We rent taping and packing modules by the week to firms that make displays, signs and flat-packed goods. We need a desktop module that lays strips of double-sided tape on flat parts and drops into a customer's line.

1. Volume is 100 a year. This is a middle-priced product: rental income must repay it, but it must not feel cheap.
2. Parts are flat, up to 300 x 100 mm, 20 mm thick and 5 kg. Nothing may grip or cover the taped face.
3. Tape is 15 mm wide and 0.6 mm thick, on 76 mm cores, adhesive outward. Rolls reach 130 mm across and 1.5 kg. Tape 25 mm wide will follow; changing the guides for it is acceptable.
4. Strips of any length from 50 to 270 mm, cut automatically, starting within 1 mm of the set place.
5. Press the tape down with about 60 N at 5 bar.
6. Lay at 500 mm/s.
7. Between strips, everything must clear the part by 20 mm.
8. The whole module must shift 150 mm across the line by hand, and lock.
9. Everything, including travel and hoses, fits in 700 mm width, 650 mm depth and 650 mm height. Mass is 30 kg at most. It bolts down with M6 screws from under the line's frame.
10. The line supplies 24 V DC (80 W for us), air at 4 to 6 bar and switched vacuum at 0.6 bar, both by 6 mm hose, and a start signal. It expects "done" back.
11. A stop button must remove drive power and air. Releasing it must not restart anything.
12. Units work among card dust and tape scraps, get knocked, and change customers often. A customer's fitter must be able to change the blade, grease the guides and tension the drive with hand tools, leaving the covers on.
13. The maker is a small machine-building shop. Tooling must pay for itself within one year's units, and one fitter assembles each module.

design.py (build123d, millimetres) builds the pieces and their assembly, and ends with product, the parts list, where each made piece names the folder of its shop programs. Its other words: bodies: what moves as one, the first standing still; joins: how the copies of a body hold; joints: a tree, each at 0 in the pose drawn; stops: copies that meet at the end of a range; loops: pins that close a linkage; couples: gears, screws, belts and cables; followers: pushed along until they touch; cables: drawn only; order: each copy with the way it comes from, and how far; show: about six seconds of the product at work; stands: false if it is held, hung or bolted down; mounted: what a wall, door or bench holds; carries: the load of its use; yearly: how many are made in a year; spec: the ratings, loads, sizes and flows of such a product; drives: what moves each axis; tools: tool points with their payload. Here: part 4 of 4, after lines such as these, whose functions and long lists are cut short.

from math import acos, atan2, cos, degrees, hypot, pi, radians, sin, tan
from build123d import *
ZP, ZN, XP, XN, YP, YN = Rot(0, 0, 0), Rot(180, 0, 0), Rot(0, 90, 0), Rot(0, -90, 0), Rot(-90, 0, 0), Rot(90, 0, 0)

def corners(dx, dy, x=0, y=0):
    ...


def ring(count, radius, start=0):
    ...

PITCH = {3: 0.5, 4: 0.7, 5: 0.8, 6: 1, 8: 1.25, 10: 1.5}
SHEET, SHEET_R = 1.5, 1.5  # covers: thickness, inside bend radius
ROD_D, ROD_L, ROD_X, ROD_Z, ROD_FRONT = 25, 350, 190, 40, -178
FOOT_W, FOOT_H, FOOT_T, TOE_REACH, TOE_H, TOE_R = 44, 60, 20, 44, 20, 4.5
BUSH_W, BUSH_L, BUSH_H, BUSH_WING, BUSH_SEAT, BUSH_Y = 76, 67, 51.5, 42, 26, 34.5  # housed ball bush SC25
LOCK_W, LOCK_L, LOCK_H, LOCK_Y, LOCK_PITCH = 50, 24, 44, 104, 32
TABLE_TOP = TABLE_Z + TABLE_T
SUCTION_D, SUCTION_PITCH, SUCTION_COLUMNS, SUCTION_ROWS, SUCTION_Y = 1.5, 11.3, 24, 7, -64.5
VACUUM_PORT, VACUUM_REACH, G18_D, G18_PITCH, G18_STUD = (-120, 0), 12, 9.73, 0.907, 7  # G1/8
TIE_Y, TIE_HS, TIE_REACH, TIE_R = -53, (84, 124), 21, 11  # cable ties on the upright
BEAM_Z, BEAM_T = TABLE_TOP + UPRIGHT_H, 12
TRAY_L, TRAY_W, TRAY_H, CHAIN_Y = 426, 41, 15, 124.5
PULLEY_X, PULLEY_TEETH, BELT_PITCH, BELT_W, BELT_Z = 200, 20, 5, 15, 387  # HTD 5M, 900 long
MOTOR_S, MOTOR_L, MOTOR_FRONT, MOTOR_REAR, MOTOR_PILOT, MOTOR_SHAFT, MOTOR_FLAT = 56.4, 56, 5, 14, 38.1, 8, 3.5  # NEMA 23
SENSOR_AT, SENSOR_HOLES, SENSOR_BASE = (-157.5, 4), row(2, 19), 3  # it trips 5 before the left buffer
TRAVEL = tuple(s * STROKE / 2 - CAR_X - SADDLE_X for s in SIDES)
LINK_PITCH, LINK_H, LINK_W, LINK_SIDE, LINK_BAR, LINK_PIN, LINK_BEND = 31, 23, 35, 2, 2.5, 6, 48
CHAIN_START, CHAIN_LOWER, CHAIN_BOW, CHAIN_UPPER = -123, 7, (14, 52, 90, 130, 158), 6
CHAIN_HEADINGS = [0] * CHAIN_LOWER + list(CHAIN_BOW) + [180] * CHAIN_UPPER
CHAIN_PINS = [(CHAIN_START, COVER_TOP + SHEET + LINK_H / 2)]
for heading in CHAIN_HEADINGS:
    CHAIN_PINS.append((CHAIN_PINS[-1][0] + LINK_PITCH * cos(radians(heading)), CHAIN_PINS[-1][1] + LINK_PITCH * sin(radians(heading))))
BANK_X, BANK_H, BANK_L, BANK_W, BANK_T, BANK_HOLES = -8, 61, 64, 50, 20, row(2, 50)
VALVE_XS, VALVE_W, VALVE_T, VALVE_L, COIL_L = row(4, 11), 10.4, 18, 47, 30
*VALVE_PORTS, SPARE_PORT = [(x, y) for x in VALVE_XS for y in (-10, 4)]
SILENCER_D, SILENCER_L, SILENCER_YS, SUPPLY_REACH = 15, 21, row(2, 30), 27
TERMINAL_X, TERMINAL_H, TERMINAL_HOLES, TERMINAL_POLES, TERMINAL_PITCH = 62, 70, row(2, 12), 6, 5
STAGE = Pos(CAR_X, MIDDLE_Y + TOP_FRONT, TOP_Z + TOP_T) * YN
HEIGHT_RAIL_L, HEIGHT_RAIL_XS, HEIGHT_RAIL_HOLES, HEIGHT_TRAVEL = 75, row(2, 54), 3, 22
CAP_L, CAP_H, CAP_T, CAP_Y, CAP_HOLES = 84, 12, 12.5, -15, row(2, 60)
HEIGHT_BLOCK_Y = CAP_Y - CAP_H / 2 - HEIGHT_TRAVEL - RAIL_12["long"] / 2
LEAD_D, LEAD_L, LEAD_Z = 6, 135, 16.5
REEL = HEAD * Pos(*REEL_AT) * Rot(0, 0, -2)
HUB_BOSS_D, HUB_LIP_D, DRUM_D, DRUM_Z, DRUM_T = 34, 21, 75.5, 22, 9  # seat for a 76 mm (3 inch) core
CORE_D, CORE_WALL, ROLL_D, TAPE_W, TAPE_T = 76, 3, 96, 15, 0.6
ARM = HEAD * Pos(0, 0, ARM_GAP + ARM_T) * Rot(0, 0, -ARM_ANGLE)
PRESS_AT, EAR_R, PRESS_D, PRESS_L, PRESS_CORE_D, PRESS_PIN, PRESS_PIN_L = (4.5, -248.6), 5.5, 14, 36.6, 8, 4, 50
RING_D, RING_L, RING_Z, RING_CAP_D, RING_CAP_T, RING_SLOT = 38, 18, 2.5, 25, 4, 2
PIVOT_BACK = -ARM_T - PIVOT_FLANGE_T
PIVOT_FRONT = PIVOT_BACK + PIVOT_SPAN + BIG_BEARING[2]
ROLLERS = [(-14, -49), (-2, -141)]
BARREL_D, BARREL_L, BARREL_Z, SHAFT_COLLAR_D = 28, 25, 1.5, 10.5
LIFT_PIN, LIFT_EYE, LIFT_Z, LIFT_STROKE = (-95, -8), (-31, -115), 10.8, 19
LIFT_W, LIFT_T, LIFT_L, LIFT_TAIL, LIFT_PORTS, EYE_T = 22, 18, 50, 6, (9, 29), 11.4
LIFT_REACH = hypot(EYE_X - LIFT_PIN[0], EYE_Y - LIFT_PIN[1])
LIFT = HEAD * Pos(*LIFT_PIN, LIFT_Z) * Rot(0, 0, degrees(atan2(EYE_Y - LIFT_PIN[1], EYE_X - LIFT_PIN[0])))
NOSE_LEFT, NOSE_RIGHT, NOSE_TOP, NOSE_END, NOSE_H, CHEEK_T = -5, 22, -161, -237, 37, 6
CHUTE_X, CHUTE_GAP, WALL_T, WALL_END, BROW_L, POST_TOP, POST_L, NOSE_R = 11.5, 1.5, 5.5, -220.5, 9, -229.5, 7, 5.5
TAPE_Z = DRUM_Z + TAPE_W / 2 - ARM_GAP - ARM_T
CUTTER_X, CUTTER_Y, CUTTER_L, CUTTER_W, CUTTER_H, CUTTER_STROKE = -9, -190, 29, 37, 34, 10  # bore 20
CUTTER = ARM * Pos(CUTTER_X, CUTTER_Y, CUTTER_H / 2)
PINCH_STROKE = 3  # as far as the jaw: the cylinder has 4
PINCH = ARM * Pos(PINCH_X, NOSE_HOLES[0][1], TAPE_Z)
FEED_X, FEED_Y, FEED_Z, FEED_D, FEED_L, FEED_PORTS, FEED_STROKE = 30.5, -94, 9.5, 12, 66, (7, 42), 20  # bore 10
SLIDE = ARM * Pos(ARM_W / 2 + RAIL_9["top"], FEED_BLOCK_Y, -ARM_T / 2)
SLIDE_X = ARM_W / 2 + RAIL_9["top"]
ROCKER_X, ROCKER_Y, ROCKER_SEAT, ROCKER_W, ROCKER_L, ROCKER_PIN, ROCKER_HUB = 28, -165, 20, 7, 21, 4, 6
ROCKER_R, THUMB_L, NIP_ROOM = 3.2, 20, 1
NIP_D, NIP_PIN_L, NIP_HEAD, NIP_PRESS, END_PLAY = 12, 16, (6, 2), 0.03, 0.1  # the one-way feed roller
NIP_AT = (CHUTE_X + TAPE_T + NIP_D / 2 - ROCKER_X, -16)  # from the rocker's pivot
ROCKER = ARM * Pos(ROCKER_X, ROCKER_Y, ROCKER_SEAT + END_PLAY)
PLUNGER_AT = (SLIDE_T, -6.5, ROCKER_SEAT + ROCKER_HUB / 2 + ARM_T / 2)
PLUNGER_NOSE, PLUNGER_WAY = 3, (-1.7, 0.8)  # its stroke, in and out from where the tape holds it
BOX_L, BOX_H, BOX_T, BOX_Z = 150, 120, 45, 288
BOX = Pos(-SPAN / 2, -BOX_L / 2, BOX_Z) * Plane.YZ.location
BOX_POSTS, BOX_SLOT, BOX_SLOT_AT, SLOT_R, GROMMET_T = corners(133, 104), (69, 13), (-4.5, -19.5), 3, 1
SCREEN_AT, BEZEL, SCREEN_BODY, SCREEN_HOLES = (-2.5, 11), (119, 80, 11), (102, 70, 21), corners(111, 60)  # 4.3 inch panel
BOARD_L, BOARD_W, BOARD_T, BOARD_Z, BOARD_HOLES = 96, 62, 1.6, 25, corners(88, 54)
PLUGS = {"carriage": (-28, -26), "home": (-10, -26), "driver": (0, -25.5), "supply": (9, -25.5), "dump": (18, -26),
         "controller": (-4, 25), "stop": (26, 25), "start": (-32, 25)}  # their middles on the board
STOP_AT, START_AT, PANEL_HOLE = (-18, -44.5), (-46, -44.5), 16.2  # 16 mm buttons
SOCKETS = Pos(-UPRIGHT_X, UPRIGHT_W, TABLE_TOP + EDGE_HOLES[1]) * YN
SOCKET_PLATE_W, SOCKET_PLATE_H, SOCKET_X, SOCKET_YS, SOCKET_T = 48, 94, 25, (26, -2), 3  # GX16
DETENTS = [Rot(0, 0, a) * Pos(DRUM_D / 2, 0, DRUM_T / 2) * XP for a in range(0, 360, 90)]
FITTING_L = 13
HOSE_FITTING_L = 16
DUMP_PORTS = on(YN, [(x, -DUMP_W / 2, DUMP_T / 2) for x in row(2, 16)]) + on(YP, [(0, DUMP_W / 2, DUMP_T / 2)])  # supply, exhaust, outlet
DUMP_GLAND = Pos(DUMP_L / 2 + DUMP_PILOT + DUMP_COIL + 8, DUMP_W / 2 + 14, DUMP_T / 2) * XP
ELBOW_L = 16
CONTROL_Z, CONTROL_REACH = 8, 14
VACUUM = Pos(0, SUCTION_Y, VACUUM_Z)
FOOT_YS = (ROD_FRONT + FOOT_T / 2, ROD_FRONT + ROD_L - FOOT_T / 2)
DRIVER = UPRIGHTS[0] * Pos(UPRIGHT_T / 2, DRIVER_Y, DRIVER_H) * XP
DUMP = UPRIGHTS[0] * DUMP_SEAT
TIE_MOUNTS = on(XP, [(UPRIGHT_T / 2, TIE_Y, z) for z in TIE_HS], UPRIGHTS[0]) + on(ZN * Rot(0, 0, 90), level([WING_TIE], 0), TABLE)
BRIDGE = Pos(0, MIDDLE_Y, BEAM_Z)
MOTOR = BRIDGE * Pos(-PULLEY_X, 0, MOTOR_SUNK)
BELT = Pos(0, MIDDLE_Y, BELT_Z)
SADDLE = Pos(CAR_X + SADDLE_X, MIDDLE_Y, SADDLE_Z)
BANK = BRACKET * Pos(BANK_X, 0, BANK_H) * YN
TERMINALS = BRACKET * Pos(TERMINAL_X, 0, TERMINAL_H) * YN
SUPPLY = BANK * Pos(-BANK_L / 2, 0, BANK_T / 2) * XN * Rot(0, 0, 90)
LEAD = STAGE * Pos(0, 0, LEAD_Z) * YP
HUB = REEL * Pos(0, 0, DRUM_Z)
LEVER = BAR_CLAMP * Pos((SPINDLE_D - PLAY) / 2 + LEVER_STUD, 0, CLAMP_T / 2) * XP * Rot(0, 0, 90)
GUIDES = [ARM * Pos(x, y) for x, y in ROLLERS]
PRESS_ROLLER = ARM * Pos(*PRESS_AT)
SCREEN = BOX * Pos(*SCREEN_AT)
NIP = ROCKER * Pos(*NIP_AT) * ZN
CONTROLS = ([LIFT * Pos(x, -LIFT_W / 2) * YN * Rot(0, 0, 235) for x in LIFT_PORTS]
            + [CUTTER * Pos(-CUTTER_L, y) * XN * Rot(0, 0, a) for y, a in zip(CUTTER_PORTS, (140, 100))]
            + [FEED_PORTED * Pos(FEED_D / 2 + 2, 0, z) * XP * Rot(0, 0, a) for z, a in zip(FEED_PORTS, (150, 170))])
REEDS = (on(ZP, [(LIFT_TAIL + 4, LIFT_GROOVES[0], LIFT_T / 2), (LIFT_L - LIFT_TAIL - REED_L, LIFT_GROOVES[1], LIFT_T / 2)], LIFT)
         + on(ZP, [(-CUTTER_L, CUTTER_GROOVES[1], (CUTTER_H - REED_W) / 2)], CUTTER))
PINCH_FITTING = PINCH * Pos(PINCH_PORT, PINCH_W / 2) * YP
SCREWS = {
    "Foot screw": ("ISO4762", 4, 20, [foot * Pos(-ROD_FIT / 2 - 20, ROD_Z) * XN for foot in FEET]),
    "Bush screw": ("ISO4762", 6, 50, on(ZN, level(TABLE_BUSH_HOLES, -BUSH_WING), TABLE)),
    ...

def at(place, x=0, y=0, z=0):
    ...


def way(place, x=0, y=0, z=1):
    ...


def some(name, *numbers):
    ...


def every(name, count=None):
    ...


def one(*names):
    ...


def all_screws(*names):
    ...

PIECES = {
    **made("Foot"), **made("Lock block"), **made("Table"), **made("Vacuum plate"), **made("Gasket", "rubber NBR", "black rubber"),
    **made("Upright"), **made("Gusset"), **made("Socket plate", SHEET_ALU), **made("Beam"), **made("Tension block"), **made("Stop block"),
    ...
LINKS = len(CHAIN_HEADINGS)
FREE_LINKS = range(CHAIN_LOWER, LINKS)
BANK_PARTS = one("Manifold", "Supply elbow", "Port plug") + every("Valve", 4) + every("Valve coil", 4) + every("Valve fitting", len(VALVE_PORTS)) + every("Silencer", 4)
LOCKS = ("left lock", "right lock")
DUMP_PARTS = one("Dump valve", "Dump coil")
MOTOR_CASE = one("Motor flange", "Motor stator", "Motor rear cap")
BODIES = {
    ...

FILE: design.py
    "carriage": one("Saddle", "Belt grip", "Belt backing", "Top plate", "Valve bracket", "Terminal block", "Moving anchor", "Front plate", "Thrust bar")
    + BANK_PARTS + every("Rail block", 4) + every("Web", 2) + every("Height rail", 2) + some("Chain link", LINKS)
    + all_screws("Saddle screw", "Grip screw", "Web screw", "Bracket screw", "Bank screw", "Terminal screw", "Shelf screw", "Front plate screw",
                 "Height rail screw", "Thrust bar screw"),
    "knob": one("Height screw", "Thrust washer", "Wave washer", "Knob", "Knob set screw") + every("Height lock nut", 2),
    "head": one("Head plate", "Height nut", "Reel axle", "Brake nut", "Brake spring", "Brake washer", "Brake pin", "Reel washer", "Reel screw", "Pivot stud",
                "Pivot spacer", "Pivot shim", "Pivot cap", "Cylinder pin", "Cylinder washer")
    + every("Height block", 2) + every("Large inner ring", 5) + all_screws("Head screw", "Height nut screw", "Stud screw"),
    "reel": one("Reel hub", "Brake felt", "Reel flange", "Reel spindle", "Tape core", "Tape roll", "Retaining bar", "Bar clamp", "Lever stud", "Lever handle")
    + some("Large outer ring", 1, 2) + every("Ball plunger", 4) + every("Flange washer", 4) + all_screws("Flange screw", "Spindle screw", "Bar screw"),
    "ring roller": one("Ring roller") + some("Large outer ring", 5),
    "arm": one("Arm", "Pivot hub", "Lift block", "Eye pin", "Nose", "Press pin", "Cutter cylinder", "Cutter switch", "Clamp cylinder", "Clamp fitting", "Feed mount",
               "Feed cylinder", "Feed nut", "Feed rail", "Anvil")
    + some("Large outer ring", 3, 4) + every("Small inner ring", 4) + some("Flow needle", 3, 4, 5, 6) + some("Flow banjo", 3, 4, 5, 6)
    + [copy for name in ("Roller shaft", "Roller spacer", "Roller clip", "Chute jaw") for copy in every(name, 2)]
    + all_screws("Hub screw", "Shaft screw", "Nose screw", "Arm screw", "Feed rail screw", "Mount screw"),
    "upper roller": one("Roller barrel", "Roller flange", "Upper cap") + some("Small outer ring", 1, 2),
    "lower roller": one("Lower cap") + some("Roller barrel", 2) + some("Roller flange", 2, 3) + some("Small outer ring", 3, 4),
    "press roller": one("Press core", "Press tyre"),
    "lift cylinder": one("Lift cylinder") + every("Lift switch", 2) + some("Flow needle", 1, 2) + some("Flow banjo", 1, 2),
    "lift rod": one("Lift rod"),
    "blade": one("Cutter rod", "Cutter table", "Blade") + every("Blade screw"),
    "clamp rod": one("Clamp rod"),
    "feed slide": one("Feed rod", "Rod nut", "Coupling", "Feed block", "Feed slide", "Feed plunger", "Rocker pin") + every("Slide screw"),
    "rocker": one("Feed rocker", "Feed roller pin"),
    "plunger nose": one("Plunger nose"),
    "feed roller": one("Feed roller", "Clutch") + every("Feed roller bush", 2),
    **{f"link {k}": some("Chain link", k) for k in FREE_LINKS},
}


def joint(name, kind, parent, child, place, axis, **more):
    return {"name": name, "type": kind, "on": parent, "moves": child, "at": at(place), "axis": axis, **more}


def lift_angle(stroke):
    """Between the cylinder's pin and its rod eye, at the arm's pivot."""
    pin, eye = hypot(*LIFT_PIN), hypot(*LIFT_EYE)
    return degrees(acos((pin ** 2 + eye ** 2 - (LIFT_REACH - stroke) ** 2) / (2 * pin * eye)))


def link_bend(k, rolled=0):
    """The angle between link k and the one before it, once the bow has rolled on by so many links."""
    return CHAIN_HEADINGS[max(k - 1 - rolled, 0)] - CHAIN_HEADINGS[max(k - 2 - rolled, 0)]


def link_pin(k):
    return Pos(CHAIN_PINS[k - 1][0], CHAIN_Y, CHAIN_PINS[k - 1][1])


X, Y, Z, FRONTWARD = [1, 0, 0], [0, 1, 0], [0, 0, 1], [0, -1, 0]
CROSS = (FOOT_YS[0] + FOOT_T / 2 - BUSH_Y + BUSH_L / 2, FOOT_YS[1] - FOOT_T / 2 - LOCK_Y - LOCK_L / 2)
ROCKER_DROP = round(degrees(TAPE_T / -NIP_AT[1]), 1)  # onto the chute's wall, with no tape in
ROCKER_OPEN = round(degrees((SLIDE_X - ROCKER_X - ROCKER_W / 2) / (ROCKER_L - ROCKER_R)), 1)  # against the slide: the nip opens by 1.3
LIFT_SWING = round(lift_angle(0) - lift_angle(LIFT_STROKE), 1)

JOINTS = [
    joint("cross setting", "slide", "feet", "frame", Pos(ROD_X, BUSH_Y, ROD_Z), Y, range=list(CROSS), holds_by=one("Lock screw", "Rod"),
          after=dict.fromkeys(LOCKS, 180)),
    *[joint(lock, "screw", "frame", lock, seat, Z, range=[0, 14 * 360], pitch=PITCH[6], comes_out=True)
      for lock, seat in zip(LOCKS, SCREWS["Lock screw"][3])],
    joint("traverse", "slide", "frame", "carriage", SADDLE, X, range=list(TRAVEL)),
    joint("motor", "hinge", "frame", "rotor", BELT * Pos(-PULLEY_X, 0), Z),
    joint("idler", "hinge", "frame", "idler", BELT * Pos(PULLEY_X, 0), Z),
    joint("height knob", "hinge", "carriage", "knob", LEAD * Pos(0, 0, CAP_Y), Z, range=[-360 * HEIGHT_TRAVEL / PITCH[LEAD_D], 0],
          holds_by=one("Wave washer", "Thrust bar")),
    joint("height", "slide", "carriage", "head", STAGE * Pos(0, HEIGHT_BLOCK_Y, LEAD_Z), Z, range=[0, HEIGHT_TRAVEL]),
    joint("lift", "hinge", "head", "arm", ARM * Pos(0, 0, (PIVOT_BACK + PIVOT_FRONT) / 2), Y, range=[0, LIFT_SWING + 0.1]),
    joint("cylinder pivot", "hinge", "head", "lift cylinder", LIFT, Y, range=[0, 14]),
    # The cylinder's last millimetre is kept for pressing: the roller meets the table before it.
    joint("lift stroke", "slide", "lift cylinder", "lift rod", LIFT * Pos(LIFT_L - LIFT_TAIL, 0), way(LIFT, -1, 0, 0), range=[0, LIFT_STROKE]),
    joint("feed", "slide", "arm", "feed slide", SLIDE, way(ARM, 0, -1, 0), range=[0, FEED_STROKE]),
    joint("rocker", "hinge", "feed slide", "rocker", ROCKER, Y, range=[-ROCKER_OPEN, ROCKER_DROP], holds_by=one("Plunger nose", "Feed rocker")),
    joint("plunger", "slide", "feed slide", "plunger nose", SLIDE * Pos(0, *PLUNGER_AT[1:]), way(ARM, -1, 0, 0), range=list(PLUNGER_WAY)),
    joint("feed roller", "hinge", "rocker", "feed roller", NIP * Pos(0, 0, NIP_PIN_L / 2), FRONTWARD),  # its clutch lets it turn forward only
    joint("cutter", "slide", "arm", "blade", CUTTER, way(ARM, 1, 0, 0), range=[0, CUTTER_STROKE]),
    joint("tape clamp", "slide", "arm", "clamp rod", PINCH, way(ARM, 1, 0, 0), range=[0, PINCH_STROKE]),
    joint("reel", "hinge", "head", "reel", HUB, Y, holds_by=one("Brake felt", "Brake washer")),
    joint("ring roller", "hinge", "head", "ring roller", ARM * Pos(0, 0, TAPE_Z), Y),
    joint("upper roller", "hinge", "arm", "upper roller", GUIDES[0] * Pos(0, 0, TAPE_Z), FRONTWARD),
    joint("lower roller", "hinge", "arm", "lower roller", GUIDES[1] * Pos(0, 0, TAPE_Z), Y),
    joint("press roller", "hinge", "arm", "press roller", PRESS_ROLLER * Pos(0, 0, NOSE_H / 2), Y),
    *[joint(f"chain {k}", "hinge", f"link {k - 1}" if k > CHAIN_LOWER else "frame", f"link {k}", link_pin(k), FRONTWARD,
            range=[-link_bend(k), LINK_BEND - link_bend(k)], limp=True) for k in FREE_LINKS],
]

JOINS = [
    *[[dowel, "Table-1", "press"] for dowel in some("Dowel", 1, 2, 3, 4)],
    *[[f"Dowel-{k}", f"Upright-{(k - 3) // 2}", "press"] for k in (5, 6, 7, 8)],
    *[[f"Bush seal-{k}", f"Ball bush-{(k + 1) // 2}", "press"] for k in (1, 2, 3, 4)],
    ["Chain tray-1", "Bridge cover-1", "weld"],
    *[[nut, "Chain tray-1", "press"] for nut in every("Clinch nut", 2)],
    *[[f"Large outer ring-{k}", seat, "press"] for k, seat in enumerate(one("Reel hub", "Reel hub", "Pivot hub", "Pivot hub", "Ring roller"), 1)],
    *[[f"Small outer ring-{k}", f"Roller barrel-{(k + 1) // 2}", "press"] for k in (1, 2, 3, 4)],
    *[[guide, "Roller barrel-1", "press"] for guide in one("Roller flange", "Upper cap")],
    *[[guide, "Roller barrel-2", "press"] for guide in some("Roller flange", 2, 3) + one("Lower cap")],
    ["Brake felt-1", "Reel hub-1", "glue"], ["Press pin-1", "Arm-1", "press"], ["Brake pin-1", "Head plate-1", "press"],
    *[[plunger, "Reel hub-1", "press"] for plunger in every("Ball plunger", 4)], ["Feed roller pin-1", "Feed rocker-1", "press"],
    *[[part, "Feed roller-1", "press"] for part in one("Clutch") + every("Feed roller bush", 2)], ["Press tyre-1", "Press core-1", "overmould"],
    *[[f"Flow banjo-{k}", f"Flow needle-{k}", "press"] for k in range(1, len(CONTROLS) + 1)],  # it swivels stiffly on its O-rings
    *[[f"Roller clip-{k}", f"Roller shaft-{k}", "snap"] for k in (1, 2)],
]


def put(copies, direction=None, travel=40, **more):
    return {"put": copies, **({"from": direction, "travel": travel} if direction else {}), **more}


def group(name, steps, direction, travel):
    return [{"group": name, "steps": steps}, put(["@" + name], direction, travel)]


def screw_in(name, *numbers):
    """One step for each way that the screws of this name point."""
    _, _, length, seats = SCREWS[name]
    steps = {}
    for k in numbers or range(1, len(seats) + 1):
        steps.setdefault(tuple(way(seats[k - 1])), []).append(f"{name}-{k}")
    return [put(copies, list(direction), length + 12) for direction, copies in steps.items()]


def bearing(size, k):
    return [f"{size} inner ring-{k}", f"{size} outer ring-{k}"]


def flow_controls(*numbers):
    return [put([f"Flow needle-{k}", f"Flow banjo-{k}"], way(CONTROLS[k - 1]), 20) for k in numbers]


def guide_roller(k):
    return [*group(f"roller {k}", [put([f"Roller barrel-{k}"]), put([f"Roller flange-{k}"], Y), put(bearing("Small", 2 * k - 1), Y),
                                   put([f"Roller spacer-{k}"], FRONTWARD), put(bearing("Small", 2 * k), FRONTWARD)], FRONTWARD, 50),
            put([f"Roller clip-{k}"], way(ARM, -1, 0, 0), 20)]


LEFT, DOWN = [-1, 0, 0], [0, 0, -1]
ARM_RIGHT, ARM_LEFT, ARM_UP, ARM_DOWN = way(ARM, 1, 0, 0), way(ARM, -1, 0, 0), way(ARM, 0, 1, 0), way(ARM, 0, -1, 0)

ARM_STEPS = [
    put(one("Arm")),
    *group("pivot hub", [put(one("Pivot hub")), put(bearing("Large", 3), Y), put(one("Pivot spacer"), FRONTWARD), put(bearing("Large", 4), FRONTWARD)], Y, 40),
    *screw_in("Hub screw"),
    put(every("Roller shaft", 2), FRONTWARD), *screw_in("Shaft screw"), *guide_roller(1), *guide_roller(2),
    put(one("Upper cap"), FRONTWARD), put(some("Roller flange", 3), FRONTWARD), put(one("Lower cap"), FRONTWARD),
    *group("cutter", [put(one("Cutter cylinder", "Cutter rod", "Cutter table", "Cutter switch")), put(one("Blade"), ARM_DOWN), *screw_in("Blade screw")], FRONTWARD, 50),
    put(one("Lift block"), FRONTWARD), *screw_in("Arm screw"),
    put(one("Anvil") + every("Chute jaw", 2), FRONTWARD, 50), put(one("Nose"), FRONTWARD, 50),
    *group("tape clamp", [put(one("Clamp cylinder", "Clamp rod")), put(one("Clamp fitting"), ARM_UP)], ARM_LEFT, 40),
    *screw_in("Nose screw"), *flow_controls(3, 4),
    *group("press roller", [put(one("Press core")), put(one("Press tyre"), FRONTWARD)], ARM_DOWN, 30), put(one("Press pin"), FRONTWARD, 60),
    put(one("Feed rail"), ARM_RIGHT), *screw_in("Feed rail screw"), put(one("Feed block"), ARM_DOWN, 80),
    *group("feed", [put(one("Feed mount")), put(one("Feed cylinder", "Feed rod"), ARM_UP, 60), put(one("Feed nut"), ARM_DOWN),
                    put(one("Rod nut"), ARM_DOWN), put(one("Coupling"), ARM_DOWN), put(one("Feed slide"), ARM_DOWN), *flow_controls(5, 6)], ARM_RIGHT, 40),
    *screw_in("Mount screw"), *screw_in("Slide screw"),
    {"group": "rocker", "steps": [
        put(one("Feed rocker")),
        *group("feed roller", [put(one("Feed roller")), put(one("Clutch"), Y), put(some("Feed roller bush", 1), FRONTWARD), put(some("Feed roller bush", 2), Y)], Y, 20),
        put(one("Feed roller pin"), Y)]},
    put(["@rocker"], path=[way(ARM, 0, -FEED_STROKE, 0), way(ARM, 0, 0, 10), way(ARM, 45, 0, 0)]),
    put(one("Rocker pin"), FRONTWARD), put(one("Feed plunger", "Plunger nose"), ARM_RIGHT, 30),
    *group("lift cylinder", [put(one("Lift cylinder", "Lift rod") + every("Lift switch", 2)), *flow_controls(1, 2)], Y, 40), put(one("Eye pin"), Y),
]

ORDER = [
    put(one("Table")), put(some("Dowel", 1, 2, 3, 4), Z), put(every("Upright", 2), Z), *screw_in("Upright screw"),
    put(every("Gusset", 2), FRONTWARD, 80), *screw_in("Gusset screw"),
    put(one("Gasket"), DOWN), put(one("Vacuum plate"), DOWN), *screw_in("Vacuum screw"), put(one("Vacuum elbow"), DOWN),
    put(every("Ball bush", 2) + every("Bush seal", 4), DOWN), *screw_in("Bush screw"), put(every("Lock block", 2), DOWN), *screw_in("Lock block screw"),
    put(every("Rod", 2), FRONTWARD, 320), put(some("Foot", 1, 2), FRONTWARD), put(some("Foot", 3, 4), Y), *screw_in("Foot screw"), *screw_in("Lock screw"),
    put(one("Driver"), X), *screw_in("Driver screw"), put(some("Tie mount", 1, 2), X), put(some("Tie mount", 3), DOWN),
    *group("dump valve", [put(DUMP_PARTS), put(one("Hose fitting", "Dump silencer"), Y), put(some("Hose fitting", 2), FRONTWARD)], LEFT, 40), *screw_in("Dump valve screw"),
    *group("sockets", [put(one("Socket plate")), put(every("Socket", 2), Y), put(every("Socket nut", 2), FRONTWARD)], Y, 40),
    *screw_in("Socket plate screw"), put(some("Dowel", 5, 6, 7, 8), Z),
    *group("bridge", [
        put(one("Beam")),
        *group("motor", [put(MOTOR_CASE + one("Motor shaft")), put(one("Pulley"), Z), *screw_in("Pulley set screw")], DOWN, 50), *screw_in("Motor screw"),
        put(one("Tension block"), DOWN), *screw_in("Tension screw"), put(one("Idler", "Idler race"), Z), *screw_in("Idler screw"),
        put(one("Idler nut"), DOWN), put(one("Belt"), in_place="wound"),  # laid over the slack idler, which the jack screw then draws out
        put(one("Home sensor"), Z), *screw_in("Sensor screw")], Z, 80),
    *screw_in("Beam screw"), *screw_in("Jack screw"), put(every("Rail", 2), Z), *screw_in("Rail screw"),
    put(some("Rail block", 3, 4), LEFT, 180), put(some("Rail block", 1, 2), LEFT, 120),
    *[line for k, inward in enumerate((X, LEFT), 1) for line in group(f"stop {k}", [put([f"Stop block-{k}"]), put([f"Buffer-{k}"], inward)], Z, 50)],
    *screw_in("Stop screw"),
    *group("saddle", [put(one("Saddle")), put(one("Belt grip", "Belt backing"), DOWN), *screw_in("Grip screw")], Z, 50), *screw_in("Saddle screw"),
    *group("cover", [put(one("Bridge cover")), put(one("Chain tray"), Z), put(every("Clinch nut", 2), DOWN, 10)], Z, 80), *screw_in("Cover screw"),
    put(one("Screen box"), FRONTWARD), *screw_in("Box screw"), put(one("Touch controller", "Emergency stop", "Start button"), LEFT, 50),
    put(every("Screen screw"), X, 60), put(every("Button nut", 2), X, 60), put(every("Box post", 4), X, 50), *screw_in("Post screw"),
    put(one("Valve board"), X), *screw_in("Board screw"), *group("lid", [put(one("Box lid")), put(one("Grommet"), X, 10)], X, 50), *screw_in("Lid screw"),
    put(every("Web", 2), Z), put(one("Top plate"), Z), *screw_in("Web screw"),
    put(one("Valve bracket"), Z), *screw_in("Bracket screw"),
    put(one("Front plate"), FRONTWARD), *screw_in("Front plate screw"), put(every("Height rail", 2), FRONTWARD), *screw_in("Height rail screw"),
    put(every("Height block", 2), DOWN, 60),
    *group("height screw", [put(one("Height screw")), put(some("Height lock nut", 2), DOWN), put(one("Height nut"), Z, 140), put(some("Height lock nut", 1), Z, 50),
                            put(one("Thrust washer"), Z, 50), put(one("Thrust bar"), Z, 50), put(one("Wave washer"), Z), put(one("Knob"), Z),
                            *screw_in("Knob set screw")], FRONTWARD, 40), *screw_in("Thrust bar screw"),
    *group("head plate", [put(one("Head plate")), put(one("Reel axle", "Pivot stud", "Brake pin"), FRONTWARD), *screw_in("Stud screw")], FRONTWARD, 40),
    *screw_in("Head screw"), *screw_in("Height nut screw"), put(one("Cylinder washer"), FRONTWARD),
    *group("arm", ARM_STEPS, FRONTWARD, 60), put(one("Cylinder pin"), FRONTWARD), put(one("Pivot shim"), FRONTWARD),
    *group("ring roller", [put(one("Ring roller")), put(bearing("Large", 5), Y)], FRONTWARD, 40), put(one("Pivot cap"), FRONTWARD),
    put(one("Brake nut"), FRONTWARD), put(one("Brake spring"), FRONTWARD), put(one("Brake washer"), FRONTWARD),
    *group("hub", [put(one("Reel hub")), put(bearing("Large", 1), FRONTWARD), put(bearing("Large", 2), FRONTWARD), put(one("Brake felt"), Y),
                   *[put([f"Ball plunger-{k}"], way(HUB * seat), 15) for k, seat in enumerate(DETENTS, 1)],
                   put(one("Reel flange"), Y), put(every("Flange washer", 4), Y), *screw_in("Flange screw")], FRONTWARD, 40),
    put(one("Reel washer"), FRONTWARD), *screw_in("Reel screw"), put(one("Reel spindle"), FRONTWARD), *screw_in("Spindle screw"),
    put(one("Tape core", "Tape roll"), FRONTWARD, 60),
    *group("bar", [put(one("Retaining bar")), put(one("Bar clamp"), FRONTWARD), *screw_in("Bar screw"), put(one("Lever stud", "Lever handle"), way(LEVER))], FRONTWARD, 50),
    put(BANK_PARTS, Z, 60), *screw_in("Bank screw"), put(one("Terminal block"), FRONTWARD), *screw_in("Terminal screw"),
    put(one("Fixed anchor"), Z), *screw_in("Tray screw"), put(one("Moving anchor"), Z), *screw_in("Shelf screw"),
    *[put([link], in_place="threaded") for link in every("Chain link", LINKS)],  # each snaps onto the pins of the one before
]


ROLLED = 2 * LINK_PITCH  # the carriage's travel for each link that the chain's bow rolls on
TAPE_WHEELS = {"reel": ROLL_D, "ring roller": RING_D, "upper roller": BARREL_D, "lower roller": BARREL_D}


def turned(length, wheels):
    return {name: round(degrees(2 * length / d)) for name, d in wheels.items()}


def travel(links, seconds, **more):
    chain = {f"chain {k}": link_bend(k, links) - link_bend(k) for k in FREE_LINKS if k not in (11, 13)}
    return {"move": {"traverse": links * ROLLED, **chain, **more}, "seconds": seconds, "steady": True}


def feed(stroke):
    """The locked roller pushes the tape on; then the clamp holds the tape while the roller runs back over it."""
    length = 3 * ROLLED + stroke * FEED_STROKE
    return [{"move": {"tape clamp": 0}, "seconds": 0.05}, {"move": {"feed": FEED_STROKE, **turned(length, TAPE_WHEELS)}, "seconds": 0.25},
            {"move": {"tape clamp": PINCH_STROKE}, "seconds": 0.05}, {"move": {"feed": 0, **turned(length, {"feed roller": NIP_D})}, "seconds": 0.2}]

# From the blade to under the press roller is 36 mm of tape, so two feed strokes bring the new end 4 mm past the nip; the shortest strip is 40.
# The second stroke waits for the next start signal, so that the end doesn't hang low over the part on the way back.
# While laying, the controller brakes at 1 m/s2 at most, for the reel's sake; the show lays more slowly than the machine.
SHOW = [
    # Set by hand: the module's place on its rods, and the head's height
    {"move": {**dict.fromkeys(LOCKS, 180), "height knob": -2880}, "seconds": 0.5}, {"move": {"cross setting": -50}, "seconds": 0.5},
    {"move": {**dict.fromkeys(LOCKS, 0), "height knob": 0}, "seconds": 0.5},
    # Lay the strip, cut it and roll its tail down
    *[travel(k, 0.5, **turned(k * ROLLED, {**TAPE_WHEELS, "feed roller": NIP_D, "press roller": PRESS_D})) for k in (1, 2, 3)],
    {"move": {"tape clamp": PINCH_STROKE}, "seconds": 0.15}, {"move": {"cutter": CUTTER_STROKE}, "seconds": 0.2}, {"move": {"cutter": 0}, "seconds": 0.2},
    travel(4, 0.5, **turned(4 * ROLLED, {"press roller": PRESS_D})),
    # Lift, feed the new end halfway, go back, feed it past the nip and set it down
    {"move": {"lift stroke": LIFT_STROKE}, "seconds": 0.5}, *feed(1), *[travel(k, 0.25) for k in (3, 2, 1, 0)], *feed(2),
    {"move": {"lift stroke": 0}, "seconds": 0.5}, {"move": {"tape clamp": 0}, "seconds": 0.1},
]


def cable(d, finish, *stations):
    """Stations are a body and a point; where none is given, the direction is that from the one before to the one after."""
    points = [Vector(*station[1]) for station in stations]
    through = []
    for k, (body, point, *heading) in enumerate(stations):
        direction = Vector(*heading[0]) if heading else points[min(k + 1, len(points) - 1)] - points[max(k - 1, 0)]
        through.append([body, [round(v, 2) for v in point], [round(v, 3) for v in direction.normalized()]])
    return {"d": d, "finish": finish, "through": through}


def run(body, *points, shift=(0, 0, 0)):
    return [(body, [v + s for v, s in zip(point, shift)]) for point in points]


def leave(body, place, *axis):
    return body, at(place), way(place, *axis)


def enter(body, place, *axis):
    return body, at(place), [-v for v in way(place, *axis)]


def in_chain(y):
    body = {k: "frame" if k < CHAIN_LOWER else "carriage" if k == LINKS else f"link {k}" for k in range(1, LINKS + 1)}
    return [leave(body[k], link_pin(k) * Rot(0, -CHAIN_HEADINGS[k - 1], 0) * Pos(LINK_PITCH / 2, y), 1, 0, 0) for k in (1, *range(CHAIN_LOWER - 1, LINKS + 1))]


def course(path, k):
    return (Vector(path[min(k + 1, len(path) - 1)]) - Vector(path[max(k - 1, 0)])).normalized()


def strand(body, path, a, b):
    """One of the leads that are tied together along this path, at a, b from their middle."""
    stations, side = [], Vector(1, 0, 0)
    for k, point in enumerate(path):
        along = course(path, k)
        side = (side - along * side.dot(along)).normalized()
        stations.append((body, tuple(Vector(point) + side * a + along.cross(side) * b), tuple(along)))
    return stations


def at_plug(name, high=9):
    return at(SCREEN, *PLUGS[name], BOARD_Z + high)


def out_of_box(socket, slant=11):
    """From a plug or terminal straight through the grommet, slanting toward the back so that it lies along the lid, out of the head's way."""
    mouth = at(BOX, socket[1] + BOX_L / 2 + slant, BOX_SLOT_AT[1], BOX_T - SHEET / 2)
    return [("frame", socket), ("frame", mouth, tuple(Vector(mouth) - Vector(socket)))]


def at_terminal(k):
    return TERMINALS * Pos(12.5, 10 + k % 2 * 7, (k // 2 + 0.46) * TERMINAL_PITCH)


VALVE_LEADS = [(-62, -14, 508), (-42, -11, 484), (-18, 0, 475), (6, 12, 481), (19, 24, 500)]
TUBES = [(-123, -30, 474), (-146, -30, 444)]
BUNDLE = [(-4.2, 0), (-2.1, 3.6), (2.1, 3.6), (0, 0), (2.1, -3.6), (4.2, 0), (-2.1, -3.6), (-5.6, 3.3), (5.6, 3.3), (0, 6.4)]


def valve_lead(k):
    return cable(2.6, "#7a1c26 plastic", leave("carriage", BANK * Pos(VALVE_XS[k], BANK_W / 2 + COIL_L - 3, BANK_T + VALVE_T - 2)),
                 ("carriage", (-92 + 6 * k, -1 - k, 548)), *strand("carriage", VALVE_LEADS, *corners(2.7, 2.7)[k]), enter("carriage", at_terminal(4 + k), 1, 0, 0))


def down_the_head(k):
    """The bundle behind the reel's flange, strand k."""
    a, b = BUNDLE[k]
    return [*strand("carriage", TUBES + [(-161, -29, 386)], a, b)[:-1], *run("head", (-161, -29, 386), (-159, -29, 332), shift=(a, -b, 0))]


def air_tube(k, body, end, *rest):
    x, y = VALVE_PORTS[k]
    fitting = BANK * Pos(x, y, BANK_T + VALVE_T + FITTING_L)
    return cable(4, "#b9b9b6 plastic", leave("carriage", fitting), ("carriage", at(fitting, -2 - 1.5 * k, -5, 15 + k), [-0.2 - 0.2 * k, -0.7, -0.7]),
                 *down_the_head(k), *rest, enter(body, end))


def banjo(k):
    return CONTROLS[k] * Pos(CONTROL_REACH, 0, CONTROL_Z) * XP


def on_arm(*points):
    return [("arm", at(ARM, *point)) for point in points]


SPARE_LOOP = [(14, 30, 497), (2, 22, 478), (-24, 16, 473), (-52, 14, 473), (-64, 14, 463), (-52, 12, 453), (-22, 10, 453), (-8, 1, 461), (-22, -8, 473),
              (-50, -22, 490), (-74, -32, 508), (-100, -36, 500)]


def reed_lead(k, *rest):
    return cable(2.4, "#b0b0ac plastic", leave("carriage", at_terminal(k), 1, 0, 0), *run("carriage", *SPARE_LOOP, shift=(0, 2.6 * k, 0)),
                 *down_the_head(7 + k), *rest)


def button_lead(button, length, plug):
    x, y = PLUGS[plug]
    side = 1 if x > 0 else -1
    return cable(3, "grey plastic", leave("frame", BOX * Pos(*button, length)),
                 *run("frame", at(BOX, button[0] + 6 * side, button[1] + 9, 38), at(BOX, 56 * side, -24, 39), at(SCREEN, 52 * side, y - 12, 39)),
                 enter("frame", SCREEN * Pos(x, y, BOARD_Z + 11), side, 0, 0.5))


def cable_tie(body, path, k, radius):
    middle = Plane(path[k], z_dir=course(path, k)).location
    return cable(1.6, "white plastic", *[(body, at(middle, x, y), way(middle, -y, x, 0)) for x, y in ring(4, radius) + ring(1, radius, -10)])


def round_roller(body, frame, x, y, d, *angles):
    """The tape's way round a roller: clockwise if the angles fall."""
    turn = 90 if angles[-1] > angles[0] else -90
    return [leave(body, frame * Pos(x, y) * Rot(0, 0, a) * Pos((d + TAPE_T) / 2 + 0.1, 0) * Rot(0, 0, turn), 1, 0, 0) for a in angles]


TAPE_PLANE = ARM * Pos(0, 0, TAPE_Z)
SOCKET_ENDS = [SOCKETS * Pos(SOCKET_X, y, 6) for y in SOCKET_YS]
PLUG_ENDS = [SOCKETS * Pos(SOCKET_X, y, -SOCKET_T - 42) for y in SOCKET_YS]
TIED = [tuple(at(mount, z=TIE_REACH + TIE_R)) for mount in TIE_MOUNTS]
LOOM = [(-191, -38, 263), (-191, -10, 257), (-194, 6, 232), TIED[1], TIED[0], (-203, 2, 131), (-220, -9, 109), (-242, -11, 94), (-256, -2, 73), (-252, 20, 48),
        (-240, 48, 36), TIED[2], (-239, 96, 35)]
OVER_THE_BRIDGE = [(-276, 134, 330), (-272, 134, 408), (-250, 132, 436), (-215, 128, 450), (-180, 122, 447)]
DRIVER_TERMINALS = [DRIVER * Pos(x, -6, 60) for x in (-11, 18)]

# Supply: 24 V, 5 A from the line's own isolated supply by socket 1, to the valve board. There is no mains on the module.
# Drive rail (2 A, fuse F1 2.5 A): through the contacts of relays K1 and K2 in series to the stepper driver, which gives the motor 2.8 A a phase.
# Control rail (0.6 A, fuse F2 1 A): the touch controller, the buttons, the relays' coils and the dump valve (125 mA).
# Field rail (0.2 A, fuse F3 0.5 A, behind F2): the home sensor, and by the multicore in the chain the four valves (42 mA each) and the reed switches.
# Step, direction and enable go from the controller's pulse terminal straight to the driver's signal terminal, by a shielded cable of three pairs.
# The controller's four valve outputs go to the board's transistors. Its inputs have their common at 0 V: home (PNP), reed switches, start and
# ready all switch +24 V. Socket 2 brings the line's start signal and takes "done".
# The emergency stop opens both leads of K1, K2 and the dump valve: the driver loses its supply and all four cylinders are vented. The 5/2 valves
# keep their state, so nothing is driven back. The relays hold themselves: once the stop is released, only the start button brings them back,
# and a second push homes the axis.
# Air comes at 4 to 6 bar from the line's filter and regulator, through the dump valve: 5 bar presses the roller on with 60 N.
# At 4 bar the feed has 26 N, and needs 16. Valves without current leave the arm up, blade and feed back and the clamp open;
# the clamp's valve has its second port plugged.
# Vacuum comes by the elbow from the line's switched ejector; suction holes that the work leaves open are taped over.
CABLES = [
    *[cable(6, "black rubber", enter("frame", plug), *run("frame", (-196, 200, 240), (-158, 205, 150), shift=(-12 * k, 0, -22 * k)),
            *run("feet", (-103, 200, 90), (-26, 220, 39), shift=(-18 * k, 0, -12 * k)), *run("feet", (60, 240, 8), (150, 250, 3.1), shift=(-40 * k, 10 * k, 0)))
      for k, plug in enumerate(PLUG_ENDS)],
    # Supply, and the line's signals
    cable(6, "black rubber", *out_of_box(at_plug("supply", 8), 10), *strand("frame", LOOM, 3.3, -3.3),
          *run("frame", (-229, 124, 46), (-220, 142, 78), (-208, 122, 130), (-200, 90, 220), (-202, 88, 296)), enter("frame", SOCKET_ENDS[0])),
    cable(6, "black rubber", *out_of_box(at(SCREEN, -50, -34, 23), 22), ("frame", (-189, -82, 263)), *strand("frame", LOOM, 3.3, 3.3),
          *run("frame", (-236, 128, 40), (-230, 146, 76), (-220, 120, 130), (-216, 90, 210), (-214, 88, 270)), enter("frame", SOCKET_ENDS[1])),
    # The driver's supply, its step, direction and enable, and the motor
    cable(6, "black rubber", *out_of_box(at_plug("driver", 8), 10), *run("frame", (-184, -44, 272), (-174, -6, 265)), enter("frame", DRIVER_TERMINALS[0], 0, -1, 0)),
    cable(5, "black rubber", *out_of_box(at(SCREEN, -29, -36, 19), 22), *run("frame", (-185, -66, 266), (-181, -36, 259), (-174, -2, 238)),
          enter("frame", DRIVER_TERMINALS[1], 0, -1, 0)),
    cable(5, "black rubber", leave("frame", MOTOR * Pos(MOTOR_S / 2, 0, 7 - MOTOR_L), 1, 0, 0), ("frame", (-146, 50, 295)), enter("frame", DRIVER * Pos(-25, 0, 64))),
    # Home sensor and dump valve
    cable(2.5, "black rubber", *out_of_box(at_plug("home")), *run("frame", (-196, -58, 275), (-196, -14, 282), (-192, 6, 312), (-168, 26, 340), (-158, 54, 350)),
          leave("frame", BRIDGE * Pos(*SENSOR_AT)), leave("frame", BRIDGE * Pos(*SENSOR_AT, BEAM_T))),
    cable(4, "black rubber", *out_of_box(at_plug("dump"), 9), *strand("frame", LOOM, -3.3, -3.3), *run("frame", (-246, 114, 50), (-252, 112, 80), (-251, 70, 150)),
          enter("frame", DUMP * DUMP_GLAND)),
    # Multicore and air hose to the carriage
    cable(7, "black rubber", *out_of_box(at_plug("carriage")), ("frame", (-194.5, -72, 261)), *strand("frame", LOOM, -3.3, 3.3),
          *run("frame", (-254, 126, 44), (-270, 136, 90), (-276, 134, 180), *OVER_THE_BRIDGE),
          *in_chain(-5), *run("carriage", (-128, 112, 538), (-138, 84, 536), (-112, 62, 536), (-70, 54, 535)),
          enter("carriage", TERMINALS * Pos(-12.5, 19, 7), -1, 0, -0.3)),
    cable(6, "#d8d8d2 plastic", leave("frame", DUMP * DUMP_PORTS[2] * Pos(0, 0, HOSE_FITTING_L)),
          *run("frame", (-254, 32, 268), (-252, 34, 190), (-254, 52, 108), (-268, 70, 74), (-291, 86, 72), (-305, 102, 108), (-296, 130, 200)),
          *run("frame", *OVER_THE_BRIDGE, shift=(-4, 9, -5)), *in_chain(5),
          *run("carriage", (-131, 124, 543), (-143, 100, 561), (-144, 72, 573), (-150, 48, 556)), enter("carriage", SUPPLY * Pos(ELBOW_L, 0, SUPPLY_REACH), 1, 0, 0)),
    # Air and vacuum from the line
    cable(6, "#d8d8d2 plastic", leave("frame", DUMP * DUMP_PORTS[0] * Pos(0, 0, HOSE_FITTING_L)), *run("frame", (-252, 156, 272), (-240, 168, 150)),
          *run("feet", (-236, 186, 40), (-205, 230, 6), (-150, 262, 3.1))),
    cable(6, "#d8d8d2 plastic", ("frame", at(VACUUM, VACUUM_PORT[0], ELBOW_L, -VACUUM_REACH), Y), *run("frame", (-120, 120, 42)), *run("feet", (-124, 205, 10), (-130, 262, 3.1))),
    *[valve_lead(k) for k in range(4)],
    air_tube(0, "lift cylinder", banjo(0)), air_tube(1, "lift cylinder", banjo(1), ("head", (-156, -30, 300))),
    air_tube(2, "arm", banjo(2), ("head", (-128, -34, 275)), *on_arm((-52, -125, -16), (-56, -172, -10))),
    air_tube(3, "arm", banjo(3), ("head", (-124, -38, 272)), *on_arm((-45, -112, -16), (-46, -142, 6))),
    air_tube(4, "arm", banjo(4), ("head", (-122, -30, 282)), *on_arm((-30, -62, -28), (6, -56, -28), (26, -60, -18))),
    air_tube(5, "arm", banjo(5), ("head", (-120, -26, 287)), *on_arm((-30, -52, -34), (10, -44, -40), (30, -30, -38), (35, -23, -20))),
    air_tube(6, "arm", PINCH_FITTING * Pos(0, 0, FITTING_L), ("head", (-136, -30, 272)), *on_arm((-54, -110, -10), (-45, -128, 12))),
    reed_lead(0, ("head", (-152, -58, 322)), ("lift cylinder", at(REEDS[0], -12, -5, 5)), enter("lift cylinder", REEDS[0] * Pos(0, 0, 0.5), -1, 0, 0.6)),
    reed_lead(1, ("head", (-132, -35, 276)), *on_arm((-60, -122, -10), (-54, -160, 28)), enter("arm", REEDS[2], -1, 0, 0)),
    reed_lead(2, ("head", (-152, -64, 320)), ("lift cylinder", at(REEDS[1], -20, -6, 11)), enter("lift cylinder", REEDS[1] * Pos(0, 0, 0.5), -1, 0, 0.6)),
    button_lead(STOP_AT, 28, "stop"), button_lead(START_AT, 24, "start"),
    cable(4, "grey plastic", leave("frame", SCREEN * Pos(-22, SCREEN_BODY[1] / 2, 10), 0, 1, 1), *run("frame", at(SCREEN, -20, 43.5, 25), at(SCREEN, -14, 37, 37)),
          enter("frame", SCREEN * Pos(*PLUGS["controller"], BOARD_Z + 11), -0.5, 1, 0.3)),
    *[cable_tie("frame", LOOM, LOOM.index(point), TIE_R) for point in TIED], *[cable_tie("frame", LOOM, k, 9) for k in (0, 7)],
    *[cable_tie("carriage", VALVE_LEADS, k, 4) for k in (1, 2, 3)], cable_tie("carriage", TUBES, 0, 8.5),
    cable(TAPE_T, "white plastic", *round_roller("head", REEL * Pos(0, 0, DRUM_Z + TAPE_W / 2), 0, 0, ROLL_D, 40, 26),
          *round_roller("arm", TAPE_PLANE, 0, 0, RING_D, 47, 0, -35, -57), *round_roller("arm", TAPE_PLANE, *ROLLERS[0], BARREL_D, 123, 165, 205),
          *round_roller("arm", TAPE_PLANE, *ROLLERS[1], BARREL_D, 25, 0),
          *[("arm", at(TAPE_PLANE, CHUTE_X + TAPE_T / 2, y), ARM_DOWN) for y in (NOSE_TOP - BROW_L, WALL_END)]),
]

product = {
    "name": "Tape applicator gantry, rail module",
    "yearly": 100,
    "pieces": PIECES,
    "bodies": BODIES,
    "joins": JOINS,
    "joints": JOINTS,
    "stops": [{"joint": "cross setting", "at": CROSS[0], "between": one("Ball bush", "Foot")},
              {"joint": "cross setting", "at": CROSS[1], "between": ["Lock block-1", "Foot-3"]},
              {"joint": "traverse", "at": TRAVEL[0], "between": ["Saddle-1", "Buffer-1"]},
              {"joint": "traverse", "at": TRAVEL[1], "between": ["Saddle-1", "Buffer-2"]},
              {"joint": "rocker", "at": ROCKER_DROP, "between": one("Feed roller", "Nose")},
              {"joint": "rocker", "at": -ROCKER_OPEN, "between": one("Feed rocker", "Feed slide")},
              {"joint": "tape clamp", "at": PINCH_STROKE, "between": one("Clamp rod", "Chute jaw")},
              {"joint": "height", "at": 0, "between": ["Height nut-1", "Height lock nut-2"]},
              {"joint": "height", "at": HEIGHT_TRAVEL, "between": one("Height block", "Thrust bar")}],
    "loops": [{"between": ["lift rod", "arm"], "at": at(LIFT, LIFT_REACH), "axis": Y},
              {"between": [f"link {LINKS - 1}", "carriage"], "at": at(link_pin(LINKS)), "axis": Y}],
    "followers": [{"joint": "plunger", "between": one("Plunger nose", "Feed rocker"), "toward": 1}],
    "couples": [{"follows": "motor", "drive": "traverse", "ratio": 360 / (PULLEY_TEETH * BELT_PITCH), "between": one("Pulley", "Belt grip"), "belt": "Belt-1"},
                {"follows": "idler", "drive": "motor", "between": one("Idler", "Pulley"), "belt": "Belt-1"},
                {"follows": "height", "drive": "height knob", "ratio": -PITCH[LEAD_D] / 360, "between": one("Height nut", "Height screw")}],
    # The belt drive gives 1.2 N m on a pitch radius of 15.9 mm, half of it for long; the cylinders work at 5 bar, 6 at most.
    "drives": [{"joint": "traverse", "by": one("Motor stator", "Motor shaft"), "rated": 38, "peak": 75, "speed": 500},
               {"joint": "lift stroke", "by": one("Lift cylinder", "Lift rod"), "rated": 42, "peak": 51, "speed": 150},
               {"joint": "feed", "by": one("Feed cylinder", "Feed rod"), "rated": 33, "peak": 40, "speed": 200},
               {"joint": "cutter", "by": one("Cutter cylinder", "Cutter rod"), "rated": 155, "peak": 185, "speed": 150},
               {"joint": "tape clamp", "by": one("Clamp cylinder", "Clamp rod"), "rated": 20, "peak": 25, "speed": 100}],
    "tools": [{"on": "Nose-1", "at": at(PRESS_ROLLER * Pos(0, 0, TAPE_Z)), "payload_kg": 0},
              {"on": "Reel spindle-1", "at": at(HUB, z=TAPE_W / 2), "payload_kg": 1.5}],
    "carries": [{"on": ["Table-1"], "newtons": 50}],
    "stands": False,
    "mounted": every("Foot", 4),  # bolted from below to the bench or line that the module works on
    "cables": CABLES,
    "order": ORDER,
    "show": SHOW,
    "spec": {"grams": 26000, "volts": 24, "watts": 80, "mates": [["Beam-1", "NEMA 23"], ["Vacuum plate-1", "G1/8"]],
             "flows": [{"of": "air", "bar": 0.6, "in": [SUCTION_PITCH / 2, SUCTION_Y, TABLE_TOP - 1],
                        "out": at(VACUUM, VACUUM_PORT[0], ELBOW_L - 2, -VACUUM_REACH), "bore": SUCTION_D - 0.3}],  # the table's suction
             "loads": [{"on": "Nose-1", "newtons": 60, "way": Z, "at": at(PRESS_ROLLER * Pos(0, 0, NOSE_H + CHEEK_T / 2))}]},
}
